# Tracked coding toy robot: product brief

**Who and why**
- Children from 6 who are learning to code. They send moves from our existing 2.4 GHz remote, which is a separate product.
- We sell through two large retail chains that reopen the price every year. Bought parts must be common types that we can source elsewhere.

**What it is**
- A small robot figure that looks as if it drives on tracks, with a construction theme and toy tools.
- It drives, turns on the spot, talks, lights up, hears claps and senses a hand in front of it.
- A child poses head and arms by hand, and they stay put while it drives.

**Targets**
- 100,000 a year.
- About 200 mm tall. At most 170 mm wide and 150 mm deep in any pose.
- At most 500 g.
- At least 0.2 m/s on a level floor.
- One hour of play per charge at an average of 1.7 W, from a 3.7 V supply like the rest of the range.
- Full charge within 3 hours from a USB-C lead. The plug's body is 12.35 x 6.5 mm.
- Head turns at least 40° each way.
- Arms move from 10° below level to 40° above.
- Stays upright on a 10° slope, facing any way.
- Survives a 900 mm drop.

**Where it is used**
- Dry rooms, on hard floors and thin mats, among dust and long hair.

**Rules**
- EN 71-1 and EN IEC 62115. The battery is reached only with a tool. No sharp tips, and no moving parts that catch hair or fingers.

**Cost**
- Factory cost of at most 14 euros without remote, with tooling spread over three years.

**Open**
- Processes and suppliers.

The designer's answer:

## What the brief asks of the machine

At an estimated 440 g the robot weighs 4.3 N. A 900 mm drop brings 4.3 N x 0.9 m = 3.9 J. Turning on the spot needs two separately driven sides. The price allows motors only where the brief needs them, so there are two, and friction holds the head and arms.

## Looking tracked, running on wheels

The pods carry rigid slatted treads. A driven wheel of 30 mm diameter hides in each, with a free roller 50 mm ahead of it and a smaller one 22.5 mm behind, 3.2 mm clear of the floor. The pods' rims clear the floor by 4.8 mm.

| Choice | Taken | Alternative | Why it loses |
|---|---|---|---|
| Running gear | Fixed tread, hidden wheels | Running belts | Belts, sprockets and tensioners cost more, and each belt has open nips. Scrubbing a 78 mm contact takes 0.6 x 4.3 N x 78 / 4 = 50 N mm of torque in a spin, against 14 here |
| Axle position | 12 mm behind the neck | Under the neck | The mass centre would lie within about 2 mm of the axle, so the robot would rock either way |
| Motor position | Gears in the pod, motor reaching into the torso | All in the pod | The 25 mm can would add about 50 mm to the 151 mm width; the limit is 170 |
| Gear stages | Three, 44 to 1 | Two, 12 to 1 | 7,000 rpm would give 0.9 m/s, too fast for short coded moves |
| Holding a pose | Squeezed rubber ring | Hard flange pinched by the shells | Moulding scatter would make it loose or stuck |

I estimate the mass centre 67 mm up and 11 mm ahead of the axle. The tyres then bear 39/50 = 78% of the weight and the front rollers the rest, without springs.

## Wheel drives

A 130-size brushed motor drives stages of 36/10, 36/10 and 34/10 teeth, module 0.5. At 7,000 rpm the wheel turns at 159 rpm, which is 0.25 m/s.

- **Need:** in a spin the front rollers skid sideways. 0.95 N x 0.3 x 50 mm = 14 N mm, shared over a 122 mm track, asks 0.12 N of each tyre, or about 2 N mm at the wheel. Rolling drag comes on top.
- **Available:** 0.7 N mm x 44 x 0.73 = 22 N mm continuous, and 50 N mm at the bridge's limit of 0.5 A.
- **Overload:** a tyre slips at about 1.7 N x 15 mm = 25 N mm with a friction of 1, before the motor stalls.

One nylon case sets all gear centres and the motor's nose. The two compound gears run on 2 mm steel pins. The axle runs in the case, through the output gear's hub in the cover, and in a greased boss of the pod's outer wall. The closed case keeps hair out of the gears. Beside the wheel the axle would lie bare in gaps of 0.8 and 0.5 mm, so fixed rings on the gear cover and the pod's outer wall reach 2 mm into the wheel's dished sides, with 0.6 mm or more left free. The rollers have skirts that run 1 mm over the ends of their posts and cover the pins.

## Joints that hold a pose

Each arm has a 12.6 mm peg, trapped between the torso's front and back. Its tail runs in a second bearing further inside, so the shell's wall alone does not carry the tilt. A 2 mm cord ring in a 1.7 mm gap is squeezed by 15%. I estimate 0.03 N m of friction; a 12 g arm with its mass 40 mm out needs 0.005 N m.

The neck works the same way on a larger ring. Two lugs in arc slots stop it at 45° each way, so the wires twist no further than that.

## Shells that part behind the face

Head and torso part into front and back at the neck's axis. Eyes, chest lamp and belly controls then lie whole in the fronts, and neck and arms are laid into the seam. Left and right halves would put a seam through the face. Away from the bearings, walls are 1.8 mm in the head, but for the thicker brow, and 2 mm in the torso.

## Materials and processes

At 100,000 a year moulds pay for themselves, and bosses, pegs and bearings come with the shape. Moulding asks for draft, even walls and openings that slides can reach.

| Pieces | Material | Process |
|---|---|---|
| Shells, arms, pods, floor, covers, hard tools | ABS | Injection moulding |
| Eye and chest lenses | PC | Injection moulding, polished tool |
| Gear case and cover | PA6 | Injection moulding |
| Gears, wheels, rollers | Acetal | Injection moulding |
| Tyres, antennas, toy saws | TPE | Injection moulding |
| Axles | Steel C10C | Cold heading, knurled, nickel-plated |
| Boards | FR4 | Etched, machine placed |

Gear drives, treads, mudguards, rollers and eye parts are the same left and right. Pod walls, arms and hip covers are handed.

## Power, boards and leads

A 3.7 V, 0.6 Ah pouch cell holds 2.22 Wh; at 1.7 W that lasts 1.31 h. One of 0.5 Ah would last 1.09 h, and under an hour once it had lost 8% of its capacity. The cell lies under the main board in a bay of the floor. The bay's end and the floor's rear wall run together, 3.2 mm thick, so the first mouldings must be looked over for sinks there. The door has two hooks and a captive M2.5 screw in a brass insert. Charging is in place at 0.3 A. The recess round the socket is 13 x 7.2 mm at its bottom.

The main board carries charger, controller, motor bridge, radio and sound. A belly board carries the button, infrared sensing and chest lamp, and each eye has a small lamp board. Four leads pass up the hollow neck. Leads to the belly and speaker have loops, so they are plugged in while their shell is still off.

The main bought parts are the motors, cell, speaker, microphone, switches, plugs, pins, rings, and 57 tapping screws of one diameter in three lengths.

## Building and opening it

1. Build the drives. Each pinion is pressed on before the capacitor covers the shaft's tail. Slide each tread on with its rollers in their slots, and close the pods round the drives.
2. Build the eyes into the face, then close the head round neck, ears and crown.
3. Close the arms round their tools.
4. Screw board and pods to the floor, plug in motors and speaker, add the back, lay in arms and head, plug in the remaining leads, and close the chest.
5. Add cell and door.

For service, the door gives the cell. Four screws in the back release the chest.

## Check against the brief

- **Volume:** not shown yet. Every made piece suits series tooling, but cavities and cycle times for 100,000 a year have to be worked out with the moulders.
- **Height:** met, 199 mm against about 200.
- **Width:** met, 151 mm over the hubs; the limit is 170.
- **Depth:** met, about 129 mm of the 150 with the drill at its furthest reach: 73.5 mm ahead of the neck and 55 mm behind.
- **Mass:** estimated at 440 g; to be weighed.
- **Speed:** 0.25 m/s by calculation; to be tested.
- **Play time:** 1.31 h when new; to be tested. It falls under an hour once the cell has lost 23% of its capacity.
- **Charging:** 0.6 Ah / 0.3 A = 2 h plus the taper; to be tested.
- **USB-C plug:** fits as drawn, with about 0.3 mm free on each side. The board's play of 0.15 mm on its pegs and the shells' play on the floor come off that; they have to be added up, and the recess widened if too little is left.
- **Head turn:** met with the arms low, 45° each way for the 40° asked.
- **Arms:** met with the head facing ahead: 16° down (10° asked), and nearly 48° up for the drill arm (40° asked). With the head turned about 20°, the ear that comes forward hits a fully raised arm; at 40° up the two should just clear, to be tested.
- **Poses held while driving, thin mats, dust:** to be tested. The gears are closed in, but the rollers and the axle's outer bearing are open to dust.
- **10° slope:** to be tested. Facing uphill the robot rocks back onto its tail rollers, because 67 mm x tan 10° = 11.8 mm exceeds 11 mm. It should tip over only at about 20°, facing downhill at about 30° (39 mm / 67 mm), and across the slope at about 42°.
- **900 mm drop:** to be tested.
- **EN 71-1, EN IEC 62115:** to be tested. The door needs a screwdriver, the drill's tip has a 2 mm radius, and the saws are soft. Hair could wind round the roller pins and the axle beside the wheel, which the brief forbids, so skirts and rings shield both places; they have to be tested for hair and drag. For fingers, the tyre runs within 2 mm of the tread in front and behind; the wider opening beside the gear case has to be probed, and narrowed if a finger gets in.
- **Turning on the spot, remote, lamps, sound and sensing:** provided for; to be tested.
- **Common bought parts:** met for motors (130 size), cell (503040), switches (SS12D00 and 6 x 6 mm) and screws. The motor is the stock type with a plain shaft, since a shaft knurled to order would tie us to one maker. Whether the pressed-on pinion holds there at the bridge's current limit, where it carries 1.6 N mm, has to be tested. Second sources for the boards' chips are still to be found.
- **Cost:** not costed; parts, assembly and moulds spread over 300,000 robots have to be added up against the 14 euros. Two motors, fixed treads, shared left and right parts and moulded gears serve it. The 53 different mouldings and 57 tapping screws work against it.

Two more points stay open. There are no encoders, so coded distances are timed and drift with floor and battery; we must ask the brief's authors how much drift is allowed, and add encoders if timing can't keep to it. The rollers skid in turns and will wear; a running test must show how fast, and whether they need a material that wears less.

design.py (build123d, millimetres) builds the pieces and their assembly, and ends with product, the parts list, where each made piece names the folder of its shop programs. Its other words: bodies: what moves as one, the first standing still; joins: how the copies of a body hold; joints: a tree, each at 0 in the pose drawn; holds_by: the pair that keeps a setting, or hand, or load; stops: copies that meet at the end of a range; couples: gears, screws, belts and cables; followers: pushed along until they touch; rolls: how it runs on the floor; cables: drawn only; order: each copy with the way it comes from, and how far; show: about six seconds of the product at work; along: threaded on before the wire is fixed; yearly: how many are made in a year; spec: the ratings, loads, sizes and flows of such a product; drives: what moves each axis. Part 1 of 4:

FILE: design.py
"""Tracked coding toy robot: moulded shells, two geared wheel drives in the pods, hand-posed head and arms."""
import math
from functools import cache

from build123d import *

# The neck's axis is x = y = 0, the shells part at y = 0, the robot's left is +x, and heights are from the floor.

# Mouldings and tapping screws
WALL, THIN, DRAFT, SHUT_OFF, GAP = 1.8, 1.5, 1, 3, 0.15
LEAN = 0.045  # draft of the sculpted shells at their seam
SCREW_D, SHORT_SCREW, LONG_SCREW, SAW_SCREW = 2.3, 7, 8, 10  # each engages 2 d or more
PILOT_D, CLEAR_D, BOSS_D, WELL_D, TUBE_D, SEAT = 1.95, 2.6, 5, 5.1, 7.8, 1.6
PEG_D, PEG_PLAY = 3, 0.08  # cemented pegs

# Head: height, half width, depth to the front, depth to the back, fullness
HEAD_ROWS = [(93, 14, 14, 14, 2), (94.2, 24, 21.5, 21, 2.2), (96.8, 33.5, 28.5, 27.5, 2.4), (101.5, 42, 35, 33, 2.6),
             (109, 48.6, 40, 37.5, 2.8), (119, 52, 42.7, 40, 3), (130, 52.6, 43.2, 41, 3), (141, 51.6, 42.6, 40.5, 3),
             (151, 49.4, 41, 39, 2.9), (160, 45.8, 38.4, 36.8, 2.7), (167, 41.3, 34, 34, 2.5), (173, 35, 28.5, 29, 2.3)]
BROW_PROUD, BROW_FACET = 0.9, (29, 43)  # the facets lie between these angles from the seam
BROW_Z, TEMPLE_Z, BRIDGE_X, FACE_PLAY = 157.5, 129, 20, 0.1
BROW_BEVEL = [(150, 55.5, 39, 2.7), (162, 48, 39.5, 2.7)]  # rows of the bevel along the brow's lower edge
MOUTH_Z, MOUTH_W, MOUTH_H, MOUTH_DEEP = 119, 11.5, 3.4, 0.8
HEAD_MEET_Y = -17  # where bosses and tubes meet
CHIN_SCREWS, BROW_SCREWS = [(-27, 104.5), (27, 104.5)], [(-16, 160.6), (16, 160.6)]
BROW_TAB_Z, FACE_GATE_X, BROW_GATE_X = 161.5, 15.2, 33.6
CROWN_Z, CROWN_TOP, CROWN_R, CROWN_NECK_R, CROWN_OVAL = 169.4, 179.2, 36, 31.6, 0.9
CROWN_LIP_Z = CROWN_Z - WALL - 0.35
WINDOW_Y, WINDOW_W, WINDOW_L, WINDOW_SUNK, WINDOW_PEG_X = -21.5, 22.5, 9, 0.8, 6
ANTENNA_X, ANTENNA_Y, ANTENNA_Z, ANTENNA_TILT, ANTENNA_L, ANTENNA_R = 26.5, 3.5, 172.4, 6, 27, 3
ANTENNA_FOOT, ANTENNA_FOOT_Z, ANTENNA_RIB_X = [(-0.2, 0, 3.4), (-3.5, 3, 3.2), (-3.5, -3, 3.2)], 165.4, 24.5  # a wide foot, shut in between the crown and a rib
EAR_X, EAR_Z, EAR_R, EAR_L, EAR_GROOVE_R, EAR_CAP_R, EAR_CAP_SEAT = 43, 129.3, 18.5, 14.4, 17.2, 12.4, 13.4
EAR_GROOVE, EAR_SPIGOT_D = (1.4, 3.4), 10
EYE_X, EYE_Y, EYE_Z, EYE_DEPTH, EYE_YAW = 25.7, -23, 135, 18, 12  # EYE_Y is the bezel's back
BEZEL_R, LENS_R, RING_R, PUPIL_R, LENS_SEAT, RING_SEAT, PUPIL_SEAT = 22, 17.2, 8.8, 6.6, -1.8, 2.4, 3.4
LENS_BACK = LENS_SEAT - 1.2
EYE_LUGS, EYE_POST_X, EYE_POST_W = [(-18.2, -19), (-18.2, 19)], 38.5, 6.4  # screwed by the nose, and backed by a post on the outer side
LENS_FLANGE_R, LENS_FLAT, LENS_RIB_R = 19.9, 19.1, 16.6  # the flange has a flat for the gate
EYE_BOARD_D, EYE_BOARD_Z, EYE_BOARD_SCREWS = 30, 4, [(-7, 0), (7, 0)]

# Neck and collar
NECK_Z, CHIN_Z, NECK_FLANGE_Z, JOURNAL_R, NECK_FLANGE_R, NECK_BORE_R = 80, 92.6, 97.9, 10.3, 12.5, 8.3
NECK_RINGS = [(10.3, 83), (11.2, 86.3), (12, 89.6)]  # radius, top
NECK_TURN, NECK_LUG_R, NECK_LUG_HALF, NECK_LUG_H = 45, 13.5, 15, 1.8  # two stop lugs, each twice so many degrees wide
NECK_KEY_X, NECK_KEY_Y, NECK_SEAT, NECK_SCREW_X, NECK_WIRE_D, NECK_BOSS_H = 3.7, 8.6, 3, 6.3, 5, 7.5
ORING_CORD, ORING_GAP = 2, 1.7  # friction rings of 50 Shore A, squeezed by 15%; they and the faces that bear their thrust are greased
ORING_SEAT, ORING_RAMP = 0.3, (1.5, 0.5)  # each lies in a seat, and the shells' edges ride onto it by a ramp
COLLAR_Z, COLLAR_X, COLLAR_FRONT, COLLAR_BACK, COLLAR_SUNK = 71.5, 21.3, -34.7, 22, 0.7
COLLAR_TAB_X, COLLAR_TAB_Y, COLLAR_WEB = 25.5, 10, 10.5
SEAT_RIB_X, SEAT_RIB_Y, SEAT_RIB_T, SEAT_PAD_W, NECK_SCREW_Z = 4.7, 3.6, 1.4, 4.6, 75  # ribs under the neck's seat, and the pads for its screws' heads
COLLAR_RIB_X, COLLAR_RIB_Z, COLLAR_RIB_T, SHELF_X = 23.5, 66, 1.4, 19  # the collar's rim stands on shelves, and its tabs hold it down
COLLAR_BEVEL_W, CREASE_Y, CREASE_Z, SCOOP_R, SCOOP_SLOPE = 2.6, -30.6, 79.4, 70, 26  # the chest's bevel round the collar, and the scoop above the collar's crease
MIC_Y, MIC_D, MIC_H = -30, 6, 2.7

# Torso: a barrel about x with a raised middle band
TORSO_WALL, TORSO_TOP, TORSO_BOTTOM, TORSO_DEPTH, TORSO_MID_Z, TORSO_FULL = 2, 92, 8.5, 42.6, 45, (2.4, 3.2)
TORSO_X, SIDE_LEAN = 41.3, 0.026
CHEEK_ROWS = [(0, 0.7, 0.5, 0.8), (12, 0.8, 0.55, 0.9), (23, 1.5, 0.8, 1.5), (31, 3.3, 1.6, 2.5), (37, 6.1, 3.6, 3.9), (TORSO_X, 9.2, 6.5, 6.2)]  # x; how far in at front, top, bottom
BAND_X, BAND_SPREAD, BAND_BEVEL = 22, 0.08, (2.4, 3)
HIP_Z, HIP_SUNK, HIP_W, HIP_SLANT, HIP_BACK, HIP_RIBS, HIP_PEGS = 41, 2, 13.1, 0.06, -20.4, (1.6, 6), [(31, -33.5, 36.5), (32, -30.5, 27)]
CHEST_MEET_Y, CHEST_SCREWS, WAIST_SCREWS = -15, [(-28.5, 61), (28.5, 61)], [(-26, 28), (26, 28)]
LAMP_Y, LAMP_Z, LAMP_TILT, LAMP_R, LAMP_SEAT, LAMP_FLANGE = -40.1, 64.2, 15, 6.2, -2.8, 1.1
BELLY_Z, BELLY_X, BELLY_H, BELLY_CORNER, FRAME_Y, FRAME_W, PANEL_Y = 37.6, 17.3, 16, 7.5, -43.5, 2, -42.5
PORTS, PORT_D, PORT_RIM_D, PORT_PROUD, BUTTON_D, BUTTON_Y = [(-9.5, 5.8), (0, 10.3), (9.5, 5.8)], 5.4, 7.6, 1.5, 9, -46.5
BELLY_BOARD_Y, BELLY_SCREW_X, LED_FLANGE, BUTTON_PLAY = -32.5, 20.6, 1, 0.4
PACK_X, PACK_Y, PACK_BOTTOM, PACK_TOP, KNOB_X, KNOB_Y, KNOB_R = 33.5, 50, 44, 84, 20.3, 41, 5.5
HOLSTER_X, HOLSTER_Y, HOLSTER_W, HOLSTER_BOTTOM, HOLSTER_RIM, HOLSTER_TOP = 40.3, 45.5, 12.6, 58, 81, 84.5
STRAP_X, STRAP_Z, STRAP_H, STRAP_T, STRAP_SCREW_X = 37.4, 73, 16, 3.2, 27
SAW_TANG_W, SAW_TANG_T, SAW_TANG_L, SAW_SCREW_Z = 8.4, 4.2, 10.5, 78  # a screw passes through the tang
SPEAKER_Z, SPEAKER_D, SPEAKER_Y, CLAMP_Y, CLAMP_SCREW_X = 61.5, 28, 47, 42.8, 18

# Floor with battery box
FLOOR_X, FLOOR_FRONT, FLOOR_BACK, FLOOR_Z, FLOOR_TOP, GRILLE_X, GRILLE_Y = 41.1, -20, 31, 9.5, 18, 11.5, -34
FLOOR_NOTCH_Z, APRON_Z = 25.3, (16.5, 27.5)  # the shells' notch for the floor, and the skirt that closes it behind
BAY, BAY_ROOF = (-28, 12.6, -15, 27.8), 16.5  # x0, x1, y0, y1
DOOR_T, DOOR_LAP, DOOR_HOOK_YS, DOOR_HOOK_W = 2, 1.2, (-10.5, 20), 6
DOOR_SCREW, DOOR_SCREW_D, DOOR_SCREW_L, INSERT_D, INSERT_L, RETAINER_D, RETAINER_T = (-32.6, 5), 2.5, 8, 3.5, 4, 5, 0.5  # a captive M2.5 screw in a brass insert
CELL_W, CELL_L, CELL_T, PAD_W, PAD_L, PAD_T, PAD_X = 30, 42, 5, 32, 20, 3, -6  # the door squeezes the pad by a third
CELL_LEADS = {"BAT": "red", "GND": "black", "NTC": "white"}
CELL_PLUG, CELL_PLUG_AT, CELL_PADS_AT = (7.9, 15, 4.8), (8.45, 8.5), (10.3, -10)  # an in-line plug beside the cell, on leads from the board
CELL_WAY, CELL_WAY_X = (9.2, 5.4), 8.9  # the board's half of that plug drops through the bay's roof
SWITCH_AT, SWITCH_WELL, SWITCH_ROOF = (23.5, 3), (11, 16), 15.3
POD_LUG_X, POD_LUG_YS = 35.3, (-13.8, 26.9)
BOARD_T, MAIN_Z, MAIN_BOARD, TONGUE_X, TONGUE_Y = 1.6, 20.5, (-28, 28, -16, 29), 17, 34.8
MAIN_SCREWS, MAIN_POSTS = [(18.5, -11.5), (18.5, 24.5)], [(-16.5, -11.5), (-16.5, 24.5)]  # no screw stands over the cell
SOCKETS = {"left motor": (2, 0, 25), "right motor": (2, -9, 25), "speaker": (2, 9, 25), "belly": (6, -1, -12.3),
           "eyes": (4, -14.4, -5), "microphone": (2, 16.5, -5)}  # poles, x, y
BELLY_LEADS = {"+3V3": "red", "GND": "black", "SENSE": "blue", "BUTTON": "yellow", "IR": "green", "LAMP": "white"}
PLUG_PITCH, PLUG_H = 2, 8
USB_W, USB_L, USB_H, USB_Y, USB_POCKET, CHARGE_LAMP_X = 8.94, 6.8, 3.2, 36, (13, 7.2), -11  # USB-C charging socket, with room for a plug of 12.35 x 6.5
USB_Z = MAIN_Z + BOARD_T + USB_H / 2

# Arms: u runs forward from the shoulder, v up, w outward from the arm's seam
ARM_X, SHOULDER_Z, BALL_R, BALL_OUT = 51, 78, 10, 8.6
SHOULDER_BAND, SHOULDER_BAND_W, SHOULDER_BAND_H = (20, 150), 5.2, 0.3  # a raised plate over the ball, between these angles from behind
LEFT_PITCH, RIGHT_PITCH, LEFT_SWING, RIGHT_SWING = -15, 17, (-16.5, 50.5), (-16.3, 47.8)  # degrees above level; each arm swings from its pod to the cheek
FOREARM_U, FOREARM_END, FOREARM_H, FOREARM_W = 12.5, 38, 16, 7.8
CUFF_U, CUFF_END, CUFF_H, CUFF_W = 35, 46, 24, 9.6
ARM_PEG_R, ARM_FLANGE_R, ARM_FLANGE_T, SHOULDER_WALL, ARM_SCREW_U = 6.3, 8, 2.6, 3.8, 24
ARM_TAIL_R, ARM_TAIL_X = 4.1, 22.6  # the peg runs on into a second bearing in the collar's rib
DRILL_R, DRILL_L, DRILL_TIP_R, DRILL_RINGS, DRILL_NECK_R, DRILL_NECK_L = 9, 27, 2, 10, 6.5, 3.2
CLAW_W, CLAW_HUB_U, CLAW_TIP_U = 8.8, 48, 66
CLAW_TANG_W, CLAW_TANG_H, CLAW_TANG_L = 8.4, 8, 9.4

# Pods: circles (y, z, radius) round which the tread runs
HUB_Y, HUB_Z = 12, 33.5
POD_CIRCLES = [(-41, 14.5, 9), (37.5, 14.5, 9), (HUB_Y, HUB_Z, 22), (-17.8, 45.5, 10)]
POD_IN, INNER_PANEL, TREAD_IN, TREAD_OUT, OUTER_PANEL, POD_OUT = 41.3, 42.4, 44.2, 67.5, 69.5, 71.3
RIM_PROUD, RIM_W, SLAT_PITCH, TREAD_GAP = 0.7, 3.3, 6.9, 13.5
POD_SCREWS, POD_MEET_X = [(-33, 24), (-14, 43.5), (35, 21.5)], 58
STUDS, STUD_R, SMALL_HUB, SMALL_HUB_R = [(-41, 14.5), (-21.5, 42.7), (37.5, 14.5)], 4.6, (-19.5, 21.5), 9.5
PLATE_H, PLATES = 0.7, [[(-33, 37), (-19.5, 37), (-13.2, 46.5), (-13.2, 58), (-33, 58)],  # raised corner plates under the studs
                        [(-52, 21.5), (-52, 4), (-15.5, 4), (-19.5, 10.5), (-32, 10.5), (-38.5, 21.5)],
                        [(13, 4), (48, 4), (48, 21.5), (35, 21.5), (28.5, 10.5), (17, 10.5)]]
HUB_R, HUB_CAP_R, HUB_H = 19.5, 12.5, 5.8
HUB_SCREWS, HUB_SPIGOT = [(2.5, -7), (2.5, 7)], 1
HOOK_YS, HOOK_Z, HOOK_T, HOOK_H = (1.5, 11.5), 51.7, 2.4, 5.6  # ties the pod's top to the torso
GUARD_R, GUARD_ROUND, GUARD_CREST, GUARD_L, GUARD_LEAN, GUARD_HALF = 34, 17.5, 14.5, 27.5, 30, 61
TRIM_HALF, TRIM_FROM, TRIM_TO, TRIM_T = 50, 22, 60, 1.3
ROLLER_X, ROLLER_R, ROLLER_W = 55.6, 9.3, 5
SKIRT_R, SKIRT_L = 3.6, 1.2  # the rollers' skirts run over the ends of their posts, and keep hair off the pins
TAIL_R, TAIL_W, TAIL_LIFT = 6.3, 3, 3.2  # it stands on tyres and front rollers; the tail rollers only catch it when it rocks back
ROLLERS = {"front": (-38, ROLLER_R, ROLLER_R), "rear": (34.5, TAIL_R + TAIL_LIFT, TAIL_R)}  # y, z, radius
ROLLER_PIN_L, PIN_PLAY, POST_D, GUSSET_H, GUSSETS = 24, 0.2, 4.3, 10, {"front": (35, 90), "rear": (90,)}  # the pins reach both walls; the gussets' angles

MODULE, PINION_TEETH, WHEEL_TEETH, OUTPUT_TEETH, SHIFT, BACKLASH = 0.5, 10, 36, 34, 0.3, 0.06  # 44 to 1 in three stages
DRIVE_Y = HUB_Y  # so that it lies behind the centre of mass and no roller needs a spring
WHEEL_R, RIM_R, WHEEL_W, PIN_D, PIN_L, AXLE_D, AXLE_L = 15, 12, 7, 2, 12, 2.5, 22.4
SHIELD_R, SHIELD_T, SHIELD_PLAY = 9.7, 1.2, 0.6  # fixed rings in the wheel's dished sides, which keep hair off the axle
PIN_GRIP, HUB_GRIP, TYRE_GRIP = 0.03, 0.06, 0.6  # interference; pins are also shut in at both ends, and axles knurled under their hubs
MOTOR_RISE, SECOND_LEAN = 27, 40  # the motor above the axle; the second gear's lean from upright
CASE_H, CASE_WALL, GEAR_FACE, PINION_FACE, GEAR_STEP = 11.1, 1.3, 2.5, 3.3, 3
FIRST_Z, WHEEL_Z, OUTPUT_HUB_D = 2, 13.5, 5.1  # along the axle from the case's back
CASE_SCREWS = [(14.5, 22), (-14.5, 22), (-15, 9.5)]  # the first two also hold the case
MOTOR_D, MOTOR_FLATS, MOTOR_L, MOTOR_NOSE_D, MOTOR_TAB_X = 20.1, 15.1, 25, 6.1, 6.6  # 130-size can
SLEEVE_L, SLEEVE_WALL, CATCH_W, CATCH_BARB = 12, 1.7, 6, 0.8  # the motor's sleeve and its two snap arms
CATCH_PLAY = 0.3  # between the motor's end cap and the barbs

NECK_RING_R, ARM_RING_R = round(JOURNAL_R - ORING_SEAT), round(ARM_PEG_R - ORING_SEAT)  # the seats of the friction rings
X, Y, Z = Vector(1, 0, 0), Vector(0, 1, 0), Vector(0, 0, 1)
CUT, KEEP = Mode.SUBTRACT, Mode.INTERSECT
FRONT, BACK, LEFT, RIGHT = -1, 1, 1, -1
ON_TOP = (Align.CENTER, Align.CENTER, Align.MIN)


# ---------------------------------------------------------------- sketches and features
def sin(angle):
    return math.sin(math.radians(angle))


def cos(angle):
    return math.cos(math.radians(angle))


def tan(angle):
    return math.tan(math.radians(angle))


def polar(radius, angle, centre=(0, 0)):
    return centre[0] + radius * cos(angle), centre[1] + radius * sin(angle)


def via(x, y):
    """A point that an arc of an outline passes through."""
    return "via", x, y


def dome(r, edge, top):
    """The points of a ball's cap in a half section, from its edge to the axis."""
    rise = top - edge
    radius = (r ** 2 + rise ** 2) / (2 * rise)
    return (r, edge), via(r / 2, top - radius + math.copysign(math.sqrt(radius ** 2 - r ** 2 / 4), rise)), (0, top)


def outline(*points):
    """A face through corners (x, y), rounded corners (x, y, radius) and arcs via(x, y)."""
    spots = [Vector(*p[1:]) if p[0] == "via" else Vector(*p[:2]) for p in points]
    path = []
    for k, (point, spot) in enumerate(zip(points, spots)):
        if point[0] == "via" or len(point) == 2:
            path.append((point[0] == "via", spot))
            continue
        a, b = (spots[k - 1] - spot).normalized(), (spots[(k + 1) % len(spots)] - spot).normalized()
        half, radius = a.get_angle(b) / 2, point[2]
        path += [(False, spot + a * (radius / tan(half))), (True, spot + (a + b).normalized() * (radius / sin(half) - radius)), (False, spot + b * (radius / tan(half)))]
    edges = []
    for k, (bent, spot) in enumerate(path):
        next_bent, following = path[(k + 1) % len(path)]
        if bent:
            edges.append(Edge.make_three_point_arc(path[k - 1][1], spot, following))
        elif not next_bent:
            edges.append(Edge.make_line(spot, following))
    face = Face(Wire(edges))
    return face if face.normal_at().Z > 0 else -face


def oblong(x0, x1, y0, y1, radius=0):
    return outline(*[(x, y, radius) if radius else (x, y) for x, y in ((x0, y0), (x1, y0), (x1, y1), (x0, y1))])


def hull(circles, grow=0):
    """The face inside a belt round circles (x, y, radius), listed anticlockwise."""
    normals = [math.degrees(math.atan2(b[1] - a[1], b[0] - a[0]) - math.acos((a[2] - b[2]) / math.dist(a[:2], b[:2]))) for a, b in zip(circles, circles[1:] + circles[:1])]
    points = []
    for k, (x, y, radius) in enumerate(circles):
        start, sweep = normals[k - 1], (normals[k] - normals[k - 1]) % 360
        points += [polar(radius + grow, start, (x, y)), via(*polar(radius + grow, start + sweep / 2, (x, y))), polar(radius + grow, start + sweep, (x, y))]
    return outline(*points)


def section(*points):
    """A half section of (radius, height) points, to revolve about z."""
    return Plane.XZ * outline(*points)


def turned(*points):
    return Solid.revolve(section(*points), 360, Axis.Z)


def drafted(face, plane, depth, draft=DRAFT):
    """A sketch on a plane, raised by depth (sunk if that is negative); it narrows by the draft, or widens if that is negative."""
    if not draft:
        return plane * Solid.extrude(face, Z * depth)
    far = face.outer_wire().offset_2d(-abs(depth) * tan(draft), kind=Kind.INTERSECTION)
    return plane * Solid.make_loft([face.outer_wire(), Pos(0, 0, depth) * far], ruled=True)


def at_x(x):
    """The sketch plane of (y, z) at x."""
    return Plane.YZ.offset(x)


def at_y(y):
    """The sketch plane of (x, z) at y; it faces the front."""
    return Plane.XZ.offset(-y)


def at_z(z):
    return Plane.XY.offset(z)


def rod(d, start, way, length, draft=DRAFT):
    """A round bar of diameter d at its start, which widens along its way by the draft."""
    plane = Plane(start, z_dir=way)
    return Solid.make_cone(d / 2, d / 2 + length * tan(draft), length, plane) if draft else Solid.make_cylinder(d / 2, length, plane)


def pilot(mouth, way, depth):
    """The hole of a tapping screw, with its lead-in."""
    r = PILOT_D / 2
    return Plane(mouth, z_dir=way) * turned((0, 0), (r + 0.3, 0), (r, 0.4), (r - depth * tan(0.7), depth), (0, depth))


def well(meet, way, length):
    """The inside of a screw tube, from the face where it meets its boss: socket, screw hole, and the well for head and driver."""
    socket = BOSS_D / 2 + 0.1
    return Plane(meet, z_dir=way) * turned((0, -1), (socket + 0.2, -1), (socket, 0), (CLEAR_D / 2, 0), (CLEAR_D / 2, SEAT), (WELL_D / 2, SEAT), (WELL_D / 2 + length * tan(0.55), length), (0, length))


def tube(meet, way, length, socket=1):
    return rod(TUBE_D, Vector(meet) - way * socket, way, length, 0.55)


def peg(root, way, length, d=PEG_D):
    return Plane(root, z_dir=way) * turned((0, 0), (d / 2, 0), (d / 2, length - 0.4), (d / 2 - 0.3, length), (0, length))


def within(body, shapes):
    """Those parts of bosses and ribs that lie inside a body."""
    with BuildPart() as kept:
        add(shapes)
        add(body, mode=KEEP)
    return kept.part


def notch(x0, x1, z0, z1, side, length, radius=0, draft=DRAFT):
    """A block from the shells' seam into one shell, which narrows on its way."""
    return drafted(oblong(x0, x1, z0, z1, radius), at_y(-2 * side), -side * (length + 2), draft)


def rib(x0, x1, z0, z1, side, start, length=50):
    """A rib of a shell from its free edge at y = start into the wall."""
    return drafted(oblong(x0, x1, z0, z1), at_y(start), -side * length, -0.55)


def past_seam(side):
    return Pos(0, -50 * side, 100) * Solid.make_box(200, 100, 240, Plane((-100, -50, -120)))


def fullness(angle, power):
    """A point of the unit superellipse."""
    reach = (abs(cos(angle)) ** power + abs(sin(angle)) ** power) ** (-1 / power)
    return reach * cos(angle), reach * abs(sin(angle))


# ---------------------------------------------------------------- head
def head_ring(z, width, depth, power, side, facets):
    """A level section of half the head; it runs 1 past the seam."""
    def point(angle):
        across, out = fullness(angle, power)
        return Vector((width - LEAN * depth * out) * across, side * ((depth + 1) * out - 1), z)

    def curve(start, end, steps):
        angles = [start + (end - start) * k / steps for k in range(steps + 1)]
        ways = [(point(start + 0.01) - point(start)).normalized(), (point(end) - point(end - 0.01)).normalized()]
        run = sum((point(b) - point(a)).length for a, b in zip(angles, angles[1:])) / steps
        return Edge.make_spline([point(a) for a in angles], [w * run for w in ways], parameters=list(range(steps + 1)), scale=False)

    a, b = BROW_FACET
    edges = [curve(0, a, 3), Edge.make_line(point(a), point(b)), curve(b, 180 - b, 8), Edge.make_line(point(180 - b), point(180 - a)), curve(180 - a, 180, 3)] if facets else [curve(0, 180, 14)]
    return Wire([*edges, Edge.make_line(point(180), point(0))])


def crown_plan(*points):
    """A section turned about the crown's oval."""
    with BuildPart() as oval:
        revolve(section(*points), Axis.Z)
        scale(by=(1, CROWN_OVAL, 1), about=(0, 0, 0))
    return oval.part


def sloped(z, rise):
    """The place of a level face of the head, which rises toward +y or -y by its draft."""
    return Pos(0, 0, z) * Rot(0.6 * rise, 0, 0)


@cache
def head_body(inset, side, facets=False):
    """Half of the head, inset from its skin."""
    rows = [(z, width, front if side == FRONT else back, power) for z, width, front, back, power in HEAD_ROWS]
    rings = []
    for k, (z, width, depth, power) in enumerate(rows):
        low, high = rows[max(k - 1, 0)], rows[min(k + 1, len(rows) - 1)]
        slope = math.atan2((high[1] - low[1] + high[2] - low[2]) / 2, high[0] - low[0])
        shrink = inset * math.cos(slope)
        rings.append(head_ring(z + inset * math.sin(slope), width - shrink, depth - shrink, power, side, facets))
    top = CROWN_Z - (0 if facets else inset)
    with BuildPart() as body:
        add(Solid.make_loft(rings))
        add(sloped(top, -side) * crown_plan((0, 0), (CROWN_R + 1.5, 0), (CROWN_R + 24, -11), (CROWN_R + 24, 20), (0, 20)), mode=CUT)
    return body.part


def face_zone(grow=0):
    """Where the white face shows: below the temples, and the bridge between the eyes."""
    low, top, x = TEMPLE_Z + grow + 1, BROW_Z + grow + 1.8, BRIDGE_X + grow
    return drafted(outline((-70, 80), (70, 80), (70, low), (x, low), (x, top), (-x, top), (-x, low), (-70, low)), at_y(2), 60, 2.5)


def head_openings():
    """Holes for the ears, the crown and the neck."""
    ears = [rod(2 * (EAR_R + GAP), (hand * (EAR_X - 4), 0, EAR_Z), X * hand, 25, 0) for hand in (LEFT, RIGHT)]
    crown = crown_plan((0, CROWN_Z - 4), (CROWN_NECK_R + GAP, CROWN_Z - 4), (CROWN_NECK_R + GAP, 185), (0, 185))
    r, top = JOURNAL_R + 0.12, NECK_FLANGE_Z - ORING_GAP
    return [*ears, crown, turned((0, CHIN_Z - 5), (r, CHIN_Z - 5), (r, top - 0.3), (r + 0.8, top + 0.5), (r + 0.8, top + 3), (0, top + 3))]


def eye_holes():
    return [rod(2 * BEZEL_R + 0.05, (hand * EYE_X, -52, EYE_Z), Y, 33, 0.6) for hand in (LEFT, RIGHT)]


def neck_bearing(side):
    """The thick ring of the head's floor that turns on the neck."""
    thick = NECK_FLANGE_Z - ORING_GAP - CHIN_Z
    ring, floor = [sloped(CHIN_Z, side) * turned(*points) for points in (((5, 0), (16, 0), (17, 1.3), (17, 3), (5, 3)), ((5, 1), (32, 1), (32, thick), (5, thick)))]
    (run, rise), top = ORING_RAMP, CHIN_Z + thick
    ramp = drafted(outline((-side * run, top - 2 * rise), (2 * side * run, top + rise), (-side * run, top + rise)), at_x(-NECK_FLANGE_R - 0.5), 2 * NECK_FLANGE_R + 1, 0)
    return [ring, within(head_body(WALL / 2, side), floor - ramp)]


def neck_sector(half, *points):
    """A half section turned through an angle on both sides of the neck, left and right."""
    sector = Solid.revolve(Rot(0, 0, -half) * section(*points), 2 * half, Axis.Z)
    return [sector, Rot(0, 0, 180) * sector]


def neck_slots(side):
    """The arcs under the head's floor that the neck's lugs run in; their ends are the stops."""
    r, top = NECK_LUG_R + 0.25, NECK_LUG_H + 0.35
    return [sloped(CHIN_Z, -side) * slot for slot in neck_sector(NECK_TURN + NECK_LUG_HALF + 0.2, (8, -1), (r, -1), (r, top), (8, top))]


def eye_lug_spots():
    return [(hand * (EYE_X + x), EYE_Z + z) for hand in (LEFT, RIGHT) for x, z in EYE_LUGS]


def make_face():
    lug_y, shelf_z = EYE_Y - SEAT, BROW_Z - 1.1
    with BuildPart() as face:
        add(head_body(0, FRONT))
        add(Pos(0, 0.02, 0) * head_body(WALL, FRONT), mode=CUT)
        add(face_zone(), mode=KEEP)
        add(neck_bearing(FRONT))
        add(past_seam(FRONT), mode=CUT)
        add(head_openings() + eye_holes() + neck_slots(FRONT), mode=CUT)
        bosses = [rod(BOSS_D, (x, lug_y, z), -Y, 25) for x, z in eye_lug_spots()] + [rod(BOSS_D, (x, HEAD_MEET_Y, z), -Y, 30) for x, z in CHIN_SCREWS]
        add(within(head_body(WALL / 2, FRONT), [*bosses, within(face_zone(), rib(-3.2, 3.2, shelf_z, BROW_TAB_Z, FRONT, lug_y))]))
        add(within(head_body(WALL / 2, FRONT), [rib(-0.55, 0.55, MOUTH_Z - 8, shelf_z + 0.5, FRONT, lug_y - 9)]))  # stiffens the bridge
        add(drafted(outline((-3.2, shelf_z), (3.2, shelf_z), (3.2, BROW_TAB_Z + 3, 3), (-3.2, BROW_TAB_Z + 3, 3)), at_y(lug_y), -SEAT, 0))  # tab for the brow
        add([pilot((x, lug_y, z), -Y, 11) for x, z in eye_lug_spots()] + [pilot((x, HEAD_MEET_Y, z), -Y, 13) for x, z in CHIN_SCREWS], mode=CUT)
        add(rod(CLEAR_D, (0, lug_y, BROW_TAB_Z), Y, SEAT, 0), mode=CUT)
        with BuildSketch(at_y(-HEAD_ROWS[5][2] + MOUTH_DEEP)):
            with Locations((0, MOUTH_Z)):
                SlotOverall(MOUTH_W - 0.6, MOUTH_H - 0.6)
        extrude(amount=2, taper=-20, mode=CUT)
    return face.part


def make_brow():
    lug_y = EYE_Y - SEAT
    with BuildPart() as brow:
        add(head_body(-BROW_PROUD, FRONT, True))
        with BuildPart(mode=Mode.PRIVATE) as bevel:
            extrude(at_y(-20) * oblong(-60, 60, BROW_BEVEL[0][0] + 0.1, BROW_BEVEL[1][0] - 0.1), 30)
            add(Solid.make_loft([head_ring(*row, FRONT, False) for row in BROW_BEVEL], ruled=True), mode=CUT)
        add(bevel.part, mode=CUT)
        add(head_body(WALL - 0.2, FRONT), mode=CUT)
        add(past_seam(FRONT), mode=CUT)
        add(face_zone(FACE_PLAY), mode=CUT)
        add(head_openings() + eye_holes(), mode=CUT)
        add(within(head_body(WALL / 2, FRONT), [rod(BOSS_D, (0, lug_y, BROW_TAB_Z), -Y, 20)] + [rod(BOSS_D, (x, HEAD_MEET_Y, z), -Y, 30) for x, z in BROW_SCREWS]))
        add([pilot((0, lug_y, BROW_TAB_Z), -Y, 7.5)] + [pilot((x, HEAD_MEET_Y, z), -Y, 17) for x, z in BROW_SCREWS], mode=CUT)
    return brow.part


def gate_rooms():
    """Reliefs in the seam for the gate marks of face and brow."""
    return [notch(x - 2.3, x + 1.8, z - 2.6, z + 2.6, BACK, 0.7, draft=0) for x, z in ((FACE_GATE_X, CHIN_Z), (BROW_GATE_X, CROWN_Z))]


def make_head_back():
    meets = [(x, HEAD_MEET_Y, z) for x, z in CHIN_SCREWS + BROW_SCREWS]
    with BuildPart() as back:
        add(head_body(0, BACK))
        add(Pos(0, -0.02, 0) * head_body(WALL, BACK), mode=CUT)
        add(neck_bearing(BACK))
        add(past_seam(BACK), mode=CUT)
        add(head_openings() + neck_slots(BACK) + gate_rooms(), mode=CUT)
        with BuildPart(mode=Mode.PRIVATE) as ribs:
            for hand in (LEFT, RIGHT):
                add(rib(*sorted((hand * (EAR_X + 1.7), hand * (EAR_X + 3.1))), 100, 160, BACK, 0))  # runs in the ear's groove
            add(rod(2 * (EAR_GROOVE_R + 0.1), (-60, 0, EAR_Z), X, 120, 0), mode=CUT)
            add([rib(x - 0.6, x + 0.6, ANTENNA_FOOT_Z - 10, ANTENNA_FOOT_Z - 0.15, BACK, 0) for x in (-ANTENNA_RIB_X, ANTENNA_RIB_X)])  # under the antennas' feet
        add(within(head_body(WALL / 2, BACK), ribs.part))
        with BuildPart(mode=Mode.PRIVATE) as reach:
            add(head_body(WALL / 2, BACK))
            add(drafted(oblong(-43, 43, 98, 166), at_y(1), 25, 0))
        posts = [rib(x - w / 2, x + w / 2, EYE_Z - h / 2, EYE_Z + h / 2, BACK, EYE_Y + SEAT + 0.15, 65) for x in (-EYE_POST_X, EYE_POST_X) for w, h in ((EYE_POST_W, 1), (1, EYE_POST_W))]
        add(within(reach.part, [tube(meet, Y, 65) for meet in meets] + posts))
        add([well(meet, Y, 65) for meet in meets], mode=CUT)
    return back.part


CROWN_RISE = CROWN_TOP - CROWN_Z - 0.6
DOME_R = (CROWN_R ** 2 + CROWN_RISE ** 2) / (2 * CROWN_RISE)


def crown_height(x, y):
    return CROWN_TOP - DOME_R + math.sqrt(DOME_R ** 2 - x ** 2 - (y / CROWN_OVAL) ** 2)


def crown_dome(inset):
    """The crown's cap as a solid, inset from its skin."""
    radius, centre = DOME_R, (0, CROWN_TOP - DOME_R)
    return crown_plan((0, 150), (polar(radius - inset, 48, centre)[0], 150), polar(radius - inset, 48, centre), via(*polar(radius - inset, 70, centre)), (0, CROWN_TOP - inset))


def antenna_place(hand):
    return Plane((hand * ANTENNA_X, ANTENNA_Y, ANTENNA_Z), x_dir=X * hand, z_dir=Z).location * Rot(0, ANTENNA_TILT, 0)


def window_prism(grow):
    x, y = WINDOW_W / 2 + grow, WINDOW_L / 2 + grow
    return drafted(oblong(-x, x, WINDOW_Y - y, WINDOW_Y + y, y - 0.3), at_z(CROWN_Z), 12, 0)


def make_crown():
    neck, lip = CROWN_NECK_R, CROWN_LIP_Z
    with BuildPart() as crown:
        add(crown_plan((0, 185), (CROWN_R - 1, 185), (CROWN_R, CROWN_Z + 0.1), (neck, CROWN_Z + 0.02), (neck, lip), (neck + 1.4, lip - 0.1), (neck + 1.4, lip - 1.3), (neck - 1.6, lip - 1.5), (0, lip - 1.5)))
        add(crown_dome(0), mode=KEEP)
        add(within(crown_dome(WALL), crown_plan((0, 160), (neck - 1.5, 160), (neck - 2.1, 185), (0, 185))), mode=CUT)
        for hand in (LEFT, RIGHT):
            add(within(crown_dome(WALL / 2), antenna_place(hand) * turned((0, -WALL), (ANTENNA_R + 2, -WALL), (ANTENNA_R + 3, 5), (0, 5))))
            add(antenna_place(hand) * turned((0, -WALL - 0.1), (ANTENNA_R + 0.45, -WALL - 0.1), (ANTENNA_R + 0.05, 0.3 - WALL), (ANTENNA_R + 0.05, 0), (ANTENNA_R + 1, 6), (0, 6)), mode=CUT)
        with BuildPart(mode=Mode.PRIVATE) as recess:
            add(window_prism(0.1))
            add(crown_dome(WINDOW_SUNK), mode=CUT)
        add(recess.part, mode=CUT)
        add([rod(PEG_D + PEG_PLAY, (hand * WINDOW_PEG_X, WINDOW_Y + 1, CROWN_Z), Z, 12, 0) for hand in (LEFT, RIGHT)], mode=CUT)
    return crown.part


def make_crown_window():
    with BuildPart() as window:
        add(window_prism(0))
        add(crown_dome(-0.6), mode=KEEP)
        add(crown_dome(WINDOW_SUNK - 0.05), mode=CUT)
        add(within(crown_dome(0), [peg((hand * WINDOW_PEG_X, WINDOW_Y + 1, CROWN_TOP), -Z, 7.5) for hand in (LEFT, RIGHT)]))
    return window.part


def make_antenna():
    """Soft; its stalk passes through the crown from inside, its root is tight in the hole, and its foot points inward."""
    r, root, waist, top = ANTENNA_R, ANTENNA_R + 0.1, ANTENNA_L - 12.5, -WALL - 0.05
    sole = lambda x: (x, (ANTENNA_FOOT_Z - ANTENNA_Z) / cos(ANTENNA_TILT) + x * tan(ANTENNA_TILT))  # level, when the antenna leans
    with BuildPart() as antenna:
        revolve(section((0, -WALL - 1), (root, -WALL - 1), (root, 0), (r, 0.6),
                        (r - 0.15, waist - 1.2), (r - 0.55, waist - 0.5), (r - 0.55, waist + 0.3), (r, waist + 1.3), (r - 1.3, ANTENNA_L, 1.7), (0, ANTENNA_L)), Axis.Z)
        add(within(drafted(hull(ANTENNA_FOOT), at_z(0), -10, 0), [drafted(outline((-9, top), sole(-9), sole(6), (6, top)), at_y(0), 7 * way, 0.6) for way in (1, -1)]))
    return antenna.part


def make_ear():
    bore, (low, high) = EAR_GROOVE_R - THIN, EAR_GROOVE
    with BuildPart() as ear:
        revolve(section((bore, 0), (EAR_R - 0.05, 0.1), (EAR_R, low), (EAR_GROOVE_R, low + 0.1), (EAR_GROOVE_R, high - 0.1), (EAR_R, high), (EAR_R - 0.2, EAR_L - 2.6, 2.5),
                        (EAR_CAP_R + 0.6, EAR_L), (EAR_CAP_R + 0.5, EAR_CAP_SEAT), (0, EAR_CAP_SEAT), (0, EAR_CAP_SEAT - WALL), (bore - 0.2, EAR_CAP_SEAT - WALL - 0.6, 2)), Axis.Z)
        add(rod(EAR_SPIGOT_D + PEG_PLAY, (0, 0, 5), Z, 15, 0), mode=CUT)
    return ear.part


def make_ear_cap():
    with BuildPart() as cap:
        revolve(section((0, 0), (EAR_CAP_R, 0), (EAR_CAP_R - 0.1, 1.2), (8, 2.6), (7.4, 2), (6.6, 2), *dome(6, 2.9, 3.3)), Axis.Z)
        add(peg((0, 0, 0), -Z, 2.6, EAR_SPIGOT_D))
        add(rod(EAR_SPIGOT_D - 2.6, (0, 0, 0.8), -Z, 4), mode=CUT)
    return cap.part


EYE_FRONT = Pos(0, 0, EYE_DEPTH) * Rot(0, EYE_YAW, 0)  # the eye looks outward from its straight socket


def behind_eye(height):
    return EYE_FRONT * rod(70, (0, 0, height), -Z, 40, 0)


def eye_lugs(z):
    lugs = []
    for x, y in EYE_LUGS:
        root = (BEZEL_R - 3.2) / math.hypot(x, y)
        lugs.append(drafted(hull([(x, y, 3), (x * root, y * root, 4)]), at_z(z), SEAT, 0))
    return lugs


def make_eye_bezel():
    with BuildPart() as bezel:
        add(rod(2 * BEZEL_R + 0.25, (0, 0, 0), Z, 24, -0.6))
        add(EYE_FRONT * turned((0, -30), (30, -30), (30, -8), (BEZEL_R - 0.9, 0), (LENS_R + 1.6, 0.5), (LENS_R + 1, -0.3), (LENS_R + 0.4, -0.5), (LENS_R, LENS_SEAT), (0, LENS_SEAT)), mode=KEEP)
        add(eye_lugs(0))
        add(within(behind_eye(LENS_SEAT), rod(2 * (BEZEL_R - THIN), (0, 0, -1), Z, 25, -0.6)), mode=CUT)
        with Locations(*EYE_LUGS):
            Hole(CLEAR_D / 2)
    return bezel.part


def make_eye_lens():
    r, back = LENS_R - 0.1, LENS_BACK
    with BuildPart() as lens:
        revolve(section((0, RING_SEAT), (RING_R + 0.1, RING_SEAT), (RING_R + 0.3, 3.4), via(13.6, 2.3), (r - 0.5, -0.2), (r, LENS_SEAT), (LENS_FLANGE_R - 0.1, LENS_SEAT), (LENS_FLANGE_R, back),
                        (r - 1.4, back), (r - 2, -1), via(12.8, 0.5), (RING_R, RING_SEAT - THIN), (0, RING_SEAT - THIN)), Axis.Z)
        split(bisect_by=at_x(LENS_FLAT), keep=Keep.BOTTOM)
        Hole((PEG_D + PEG_PLAY) / 2)
    return lens.part


def make_eye_ring():
    deep = PUPIL_SEAT - RING_SEAT
    with BuildPart() as ring:
        revolve(section((0, 0), (RING_R, 0), (RING_R - 0.1, 2, 0.8), (PUPIL_R + 0.3, 2), (PUPIL_R + 0.1, deep), (0, deep)), Axis.Z)
        Hole((PEG_D + PEG_PLAY) / 2)
    return ring.part


def make_pupil():
    with BuildPart() as pupil:
        revolve(section((0, 0), (PUPIL_R, 0), *dome(PUPIL_R - 0.1, 1.2, 1.95)), Axis.Z)
        add(peg((0, 0, 0), -Z, 4))
    return pupil.part


def make_eye_reflector():
    r = BEZEL_R - THIN - 0.25
    with BuildPart() as cup:
        revolve(section((0, -SEAT), (r, -SEAT), (r - 0.35, 20), (r - 1.6, 20), (r - 1.9, 0, 0.8), (0, 0)), Axis.Z)
        add([Rot(0, 0, angle) * drafted(oblong(LENS_RIB_R, r - 1, -0.5, 0.5), at_z(20), -20.5, -0.55) for angle in range(0, 360, 60)])  # they bear the lens's flange
        add(behind_eye(LENS_BACK), mode=KEEP)
        add([lug - rod(2 * (r - 1), (0, 0, -5), Z, 10, 0) for lug in eye_lugs(-SEAT)])
        add([rod(BOSS_D, (x, y, EYE_BOARD_Z), -Z, EYE_BOARD_Z + 0.5) for x, y in EYE_BOARD_SCREWS])
        add([pilot((x, y, EYE_BOARD_Z), -Z, 7) for x, y in EYE_BOARD_SCREWS], mode=CUT)
        with Locations(*EYE_LUGS):
            Hole(CLEAR_D / 2)
        Hole(3)  # for the leads
    return cup.part


def make_eye_board():
    with BuildPart() as board:
        Cylinder(EYE_BOARD_D / 2, BOARD_T, align=ON_TOP)
        with Locations(*EYE_BOARD_SCREWS):
            Hole(CLEAR_D / 2)
    return board.part


# ---------------------------------------------------------------- torso
def torso_ring(place, front, top, bottom, side):
    """A section of half the barrel, so far inside its skin at front, top and bottom; place(depth, z) gives its x."""
    depth = TORSO_DEPTH - front

    def point(angle):
        up, out = fullness(angle, TORSO_FULL[angle > 90])
        half = TORSO_TOP - top - TORSO_MID_Z if angle <= 90 else TORSO_MID_Z - TORSO_BOTTOM - bottom
        y, z = (depth + 1) * out - 1, TORSO_MID_Z + (half - 0.025 * depth * out) * up
        return Vector(place(y, z), side * y, z)

    angles = [k * 180 / 16 for k in range(17)]
    ways = [(point(0.01) - point(0)).normalized() * (point(angles[1]) - point(0)).length, (point(180) - point(179.99)).normalized() * (point(180) - point(angles[-2])).length]
    return Wire([Edge.make_spline([point(a) for a in angles], ways, parameters=list(range(17)), scale=False), Edge.make_line(point(180), point(0))])


def band_edge(depth, z):
    return BAND_X + BAND_SPREAD * (z - HIP_Z) + 0.02 * (TORSO_DEPTH - depth)


@cache
def band(inset, side):
    """Half of the raised middle band, with its bevelled edges."""
    wide, deep = BAND_BEVEL
    steps = [(RIGHT, wide, deep), (RIGHT, 0, 0), (LEFT, 0, 0), (LEFT, wide, deep)]
    return Solid.make_loft([torso_ring(lambda y, z: hand * (band_edge(y, z) + out - 0.8 * inset), *[inset + down] * 3, side) for hand, out, down in steps], ruled=True)


@cache
def cheeks(inset, side, narrow=0):
    """Half of the barrel that shows on both sides of the band."""
    rings = []
    for hand, (x, *sunk) in [(RIGHT, row) for row in CHEEK_ROWS[:0:-1]] + [(LEFT, row) for row in CHEEK_ROWS]:
        share = (x / TORSO_X) ** 5
        rings.append(torso_ring(lambda y, z: hand * (x - (inset + narrow + SIDE_LEAN * y) * share), *[s + inset * (1 - 0.42 * share) for s in sunk], side))
    return Solid.make_loft(rings)


def pack(inset):
    """The backpack, which is part of the torso's back."""
    with BuildPart() as box:
        add(drafted(oblong(inset - PACK_X, PACK_X - inset, PACK_BOTTOM + inset, PACK_TOP - inset, 7.5 - inset), at_y(PACK_Y - inset), PACK_Y - 12 - inset, -DRAFT))
        fillet(box.edges().group_by(Axis.Y)[-1], 3 - inset)
    return box.part


def apron(inset):
    """The skirt of the torso's back, which laps over the floor's rear wall."""
    low, high = APRON_Z
    return drafted(oblong(inset - FLOOR_X, FLOOR_X - inset, low + inset, high - inset), at_y(-1), inset - TORSO_WALL - FLOOR_BACK - GAP - 1, 0.55)


@cache
def torso_body(inset, side):
    """Half of the torso, inset from its skin."""
    with BuildPart() as body:
        add(cheeks(inset, side))
        add(notch(-60, 60, HIP_Z - 0.6 + inset, 110, side, 60), mode=KEEP)
        add(cheeks(inset + HIP_SUNK, side, 1.3))
        add(band(inset, side))
        if side == BACK:
            add([pack(inset), apron(inset)])
    return body.part


def collar_plan(grow):
    x, front, back = COLLAR_X + grow + 0.3, COLLAR_FRONT - grow, COLLAR_BACK + grow
    return outline((x + 0.6, 0), (x - 0.6, back, 11 + grow), (0.6 - x, back, 11 + grow), (-x - 0.6, 0), (1.25 - x, front, 15 + grow), (x - 1.25, front, 15 + grow))


def collar_prism(grow):
    return drafted(collar_plan(grow), at_z(COLLAR_Z - 3), 30)


def collar_bevel():
    """The bevel from the chest down to the collar; it runs out under the chin."""
    def rim(grow, sunk, level=None):
        points = []
        for spot in collar_plan(grow).outer_wire().positions([k / 40 for k in range(40)]):
            inset = sunk if sunk < 0 else min(sunk, -0.15 * spot.Y - 0.8)
            depth, half = TORSO_DEPTH - inset, TORSO_TOP - TORSO_MID_Z - inset
            out = (abs(spot.Y) + 1) / (depth + 1)
            points.append((spot.X, spot.Y, level or TORSO_MID_Z + (half - 0.025 * depth * out) * (1 - out ** TORSO_FULL[0]) ** (1 / TORSO_FULL[0])))
        return Wire([Edge.make_spline(points, periodic=True, parameters=list(range(41)))])

    return Solid.make_loft([rim(-1.5, 0, COLLAR_Z - 3), rim(-0.5, COLLAR_SUNK + 0.15), rim(COLLAR_BEVEL_W, -0.2), rim(COLLAR_BEVEL_W, -0.2, TORSO_TOP + 10)], ruled=True)


def grille_prism(grow):
    x, y = GRILLE_X + grow, GRILLE_Y - grow
    return drafted(outline((-x - 0.6, FLOOR_FRONT + 1), (0.6 - x, y, 9 + grow), (x - 0.6, y, 9 + grow), (x + 0.6, FLOOR_FRONT + 1)), at_z(5), 16, 0)


def shoulder_holes():
    """The arms' bearings, with a chamfer for the friction ring and one for the root of the peg."""
    r, inside = ARM_PEG_R + 0.13, TORSO_X - SHOULDER_WALL
    hole = turned((0, inside - 1.2), (r + 0.6, inside - 1.2), (r + 0.6, inside - 0.3), (r, inside + 0.3), (r, TORSO_X - 0.55), (r + 1, TORSO_X + 0.45), (0, TORSO_X + 1.5))
    return [Plane((0, 0, SHOULDER_Z), z_dir=X * hand) * hole for hand in (LEFT, RIGHT)]


def shoulder_ramps(side):
    """Bevels on the seam, by which a shell rides onto the friction rings."""
    (run, rise), x, half = ORING_RAMP, TORSO_X - SHOULDER_WALL, ARM_FLANGE_R
    return [drafted(outline((hand * (x + 2 * rise), -side * run), (hand * (x - rise), 2 * side * run), (hand * (x - rise), -side * run)), at_z(SHOULDER_Z - half), 2 * half, 0) for hand in (LEFT, RIGHT)]


def torso_openings(side):
    """Notches in a shell's rim for the collar, the floor, the shoulders, and the motors with the pods' hooks."""
    low, high, reach = WHEEL_R + MOTOR_RISE - MOTOR_FLATS / 2 - 3.3, HOOK_Z + HOOK_T + 0.9, MOTOR_D / 2 + SLEEVE_WALL + 0.7 + side * DRIVE_Y
    openings = [collar_prism(GAP), notch(-60, 60, -5, FLOOR_NOTCH_Z, side, (FLOOR_BACK if side == BACK else -FLOOR_FRONT) + GAP, draft=SHUT_OFF)]
    openings += shoulder_holes() + [notch(*sorted((hand * 32, hand * 46)), low, high, side, reach, draft=SHUT_OFF) for hand in (LEFT, RIGHT)]
    return openings + [grille_prism(GAP)] if side == FRONT else openings


def torso_ribs(side):
    """Ribs with a shelf for the collar's rim, a slot for its tab and a bearing for the arm's tail; and the thick walls that bear the shoulders."""
    low, high, shelf = COLLAR_Z - 0.14, COLLAR_Z + WALL + 0.14, COLLAR_Z - 0.27
    with BuildPart() as ribs:
        for hand in (LEFT, RIGHT):
            add(rib(hand * COLLAR_RIB_X - COLLAR_RIB_T / 2, hand * COLLAR_RIB_X + COLLAR_RIB_T / 2, COLLAR_RIB_Z, 100, side, 0.2 * side))
            add(rib(*sorted((hand * SHELF_X, hand * COLLAR_RIB_X)), shelf - COLLAR_RIB_T, shelf, side, 0.2 * side))
            add(rib(*sorted((hand * (TORSO_X - SHOULDER_WALL), hand * 45)), SHOULDER_Z - ARM_FLANGE_R - 2, 100, side, 0))
        add(shoulder_holes() + [rod(2 * ARM_TAIL_R + 0.35, (-30, 0, SHOULDER_Z), X, 60, 0)], mode=CUT)
        add(notch(-30, 30, low, high, side, COLLAR_TAB_Y + 0.2, draft=0.55), mode=CUT)
        add(drafted(outline((0, low - 0.6), (3.5 * side, low + 0.1), (3.5 * side, high - 0.1), (0, high + 1.6)), at_x(-30), 60, 0), mode=CUT)  # the slot's mouth
    return ribs.part


def octagon(grow):
    x, z, cut = BELLY_X + grow, BELLY_H + grow, BELLY_CORNER + grow * (2 - math.sqrt(2))
    return outline((x, z - cut), (x - cut, z), (cut - x, z), (-x, z - cut), (-x, cut - z), (cut - x, -z), (x - cut, -z), (x, cut - z))


def belly_plane(y):
    return Plane((0, y, BELLY_Z), x_dir=X, z_dir=-Y)


LAMP_PLACE = Pos(0, LAMP_Y, LAMP_Z) * Rot(90 - LAMP_TILT, 0, 0)


def lamp_hole():
    return LAMP_PLACE * turned((0, -4), (LAMP_R + 2.3, -4), (LAMP_R + 1.9, LAMP_SEAT), (LAMP_R + 0.9, LAMP_SEAT), (LAMP_R - 0.4, 1.5), (0, 1.5))


def belly_hole():
    return drafted(octagon(GAP + 0.1), belly_plane(-34), 12, 0.6)

def make_torso_front():
    lug_y = BELLY_BOARD_Y - WALL
    spots = [(x, CHEST_MEET_Y, z, 20) for x, z in CHEST_SCREWS] + [(x, FLOOR_FRONT, z, 13) for x, z in WAIST_SCREWS] + [(hand * BELLY_SCREW_X, lug_y, BELLY_Z, 6) for hand in (LEFT, RIGHT)]
    with BuildPart() as front:
        add(torso_body(0, FRONT))
        add(collar_bevel(), mode=CUT)
        add(LAMP_PLACE * turned((0, -1.5), (LAMP_R + 3, -1.5), (LAMP_R + 1.7, 0.35), (0, 0.35)))  # the lamp's rim
        add(Pos(0, 0.02, 0) * torso_body(TORSO_WALL, FRONT), mode=CUT)
        add(past_seam(FRONT), mode=CUT)
        with BuildPart(mode=Mode.PRIVATE) as dent:  # the square field round the belly frame
            add(drafted(oblong(-BELLY_X - 0.6, BELLY_X + 0.6, -BELLY_H - 0.8, BELLY_H + 0.8), belly_plane(-36), 10, -4))
            add(band(0.8, FRONT), mode=CUT)
        add(dent.part, mode=CUT)
        add(torso_openings(FRONT) + [lamp_hole(), belly_hole()], mode=CUT)
        add(within(torso_body(TORSO_WALL / 2, FRONT), [torso_ribs(FRONT)] + [rod(BOSS_D, (x, y, z), -Y, 30) for x, y, z, _ in spots]))
        add([pilot((x, y, z), -Y, depth) for x, y, z, depth in spots] + shoulder_ramps(FRONT), mode=CUT)
        add([rod(PEG_D + PEG_PLAY, (hand * x, -45, z), Y, 17, 0) for hand in (LEFT, RIGHT) for x, _, z in HIP_PEGS], mode=CUT)
    return front.part


def back_tubes():
    return [(x, CHEST_MEET_Y, z) for x, z in CHEST_SCREWS] + [(x, FLOOR_FRONT + WALL, z) for x, z in WAIST_SCREWS]


KNOB_Z = PACK_TOP - 0.1


def knob_seats():
    return [Pos(hand * KNOB_X, KNOB_Y, KNOB_Z) * turned((0, -2.2), ((PEG_D + PEG_PLAY) / 2, -2.2), ((PEG_D + PEG_PLAY) / 2, 0), (KNOB_R + 0.1, 0), (KNOB_R + 0.4, 2), (0, 2)) for hand in (LEFT, RIGHT)]


def charge_pocket(grow=0):
    """The recess that the charging plug goes into."""
    x, z = USB_POCKET[0] / 2 + grow, USB_POCKET[1] / 2 + grow
    return drafted(oblong(-x, x, USB_Z - z, USB_Z + z, 2 + grow), at_y(USB_Y + 0.3 - grow), -8, -2)


def make_torso_back():
    inside = PACK_Y - TORSO_WALL
    with BuildPart() as back:
        add(torso_body(0, BACK))
        add(Pos(0, -0.02, 0) * torso_body(TORSO_WALL, BACK), mode=CUT)
        add(past_seam(BACK), mode=CUT)
        add(torso_openings(BACK) + knob_seats(), mode=CUT)
        with BuildPart(mode=Mode.PRIVATE) as reach:
            add(torso_body(TORSO_WALL / 2, BACK))
            add(drafted(oblong(-33, 33, 20, 70), at_y(1), 25, 0))
        add(within(reach.part, [torso_ribs(BACK)] + [tube(meet, Y, 70, socket=meet[1] == CHEST_MEET_Y) for meet in back_tubes()]))
        add(within(torso_body(TORSO_WALL / 2, BACK), charge_pocket(1.35)))
        add([well(meet, Y, 70) for meet in back_tubes()] + shoulder_ramps(BACK) + [charge_pocket()], mode=CUT)
        add(drafted(oblong(-USB_W / 2 - 0.3, USB_W / 2 + 0.3, USB_Z - USB_H / 2 - 0.3, USB_Z + USB_H / 2 + 0.3, 1.5), at_y(USB_Y + 0.4), 1.6, -12), mode=CUT)
        add(rod(1.5, (CHARGE_LAMP_X, USB_Y + 5, USB_Z), -Y, 7), mode=CUT)  # the charge lamp shines through it
        r, step = SPEAKER_D / 2, inside - SPEAKER_Y
        add(Plane((0, inside, SPEAKER_Z), z_dir=-Y) * turned((r - 1.9, -0.5), (r + 1.5, -0.5), (r + 1.4, step + 1), (r + 0.3, step + 1), (r + 0.1, step), (r - 1.8, step)))  # the speaker's seat
        for hand in (LEFT, RIGHT):
            add(rod(BOSS_D + 0.6, (hand * CLAMP_SCREW_X, CLAMP_Y, SPEAKER_Z), Y, inside - CLAMP_Y + 0.5))
            add(pilot((hand * CLAMP_SCREW_X, CLAMP_Y, SPEAKER_Z), Y, 6), mode=CUT)
            add(rod(BOSS_D, (hand * STRAP_SCREW_X, PACK_Y - 6.8, STRAP_Z), Y, 5.6))
            add(pilot((hand * STRAP_SCREW_X, PACK_Y, STRAP_Z), -Y, 5.6), mode=CUT)
        with BuildSketch(at_y(PACK_Y + 1)):  # sound holes
            with Locations((0, SPEAKER_Z)):
                Circle(1.4)
                with PolarLocations(4.8, 6), Locations((0, 0)):
                    Circle(1.4)
                with PolarLocations(9.6, 12):
                    Circle(1.4)
        extrude(amount=TORSO_WALL + 1.2, mode=CUT)
    return back.part


@cache
def barrel(inset):
    """The whole middle band, front and back."""
    with BuildPart() as whole:
        for side in (FRONT, BACK):
            add(Solid.extrude(Face(torso_ring(lambda y, z: -30, inset, inset, inset, side)), X * 60).cut(past_seam(side)))
    return whole.part


def collar_dish(grow):
    """The hollow that the neck stands in."""
    floor = oblong(-15 - grow, 15 + grow, -19 - grow, 15 + grow, 14 + grow)
    mouth = oblong(-17.3 - grow, 17.3 + grow, -35 - 1.5 * grow, 18 + grow, 16 + grow)
    return Solid.make_loft([(at_z(NECK_Z - grow) * floor).outer_wire(), (at_z(NECK_Z + 14) * mouth).outer_wire()], ruled=True)


def collar_body(inset):
    with BuildPart() as body:
        add(collar_prism(-inset * THIN / WALL))
        add(barrel(COLLAR_SUNK + inset), mode=KEEP)
        add(collar_dish(inset), mode=CUT)
        add(Pos(0, CREASE_Y, CREASE_Z) * Rot(SCOOP_SLOPE, 0, 0) * rod(2 * (SCOOP_R + inset), (0, -10, SCOOP_R), Y, 40, 0), mode=CUT)
    return body.part


def neck_key(grow):
    """The oblong spigot that keeps the neck from turning in the collar."""
    return oblong(-NECK_KEY_X - grow, NECK_KEY_X + grow, -NECK_KEY_Y - grow, NECK_KEY_Y + grow, 1.2 + grow)
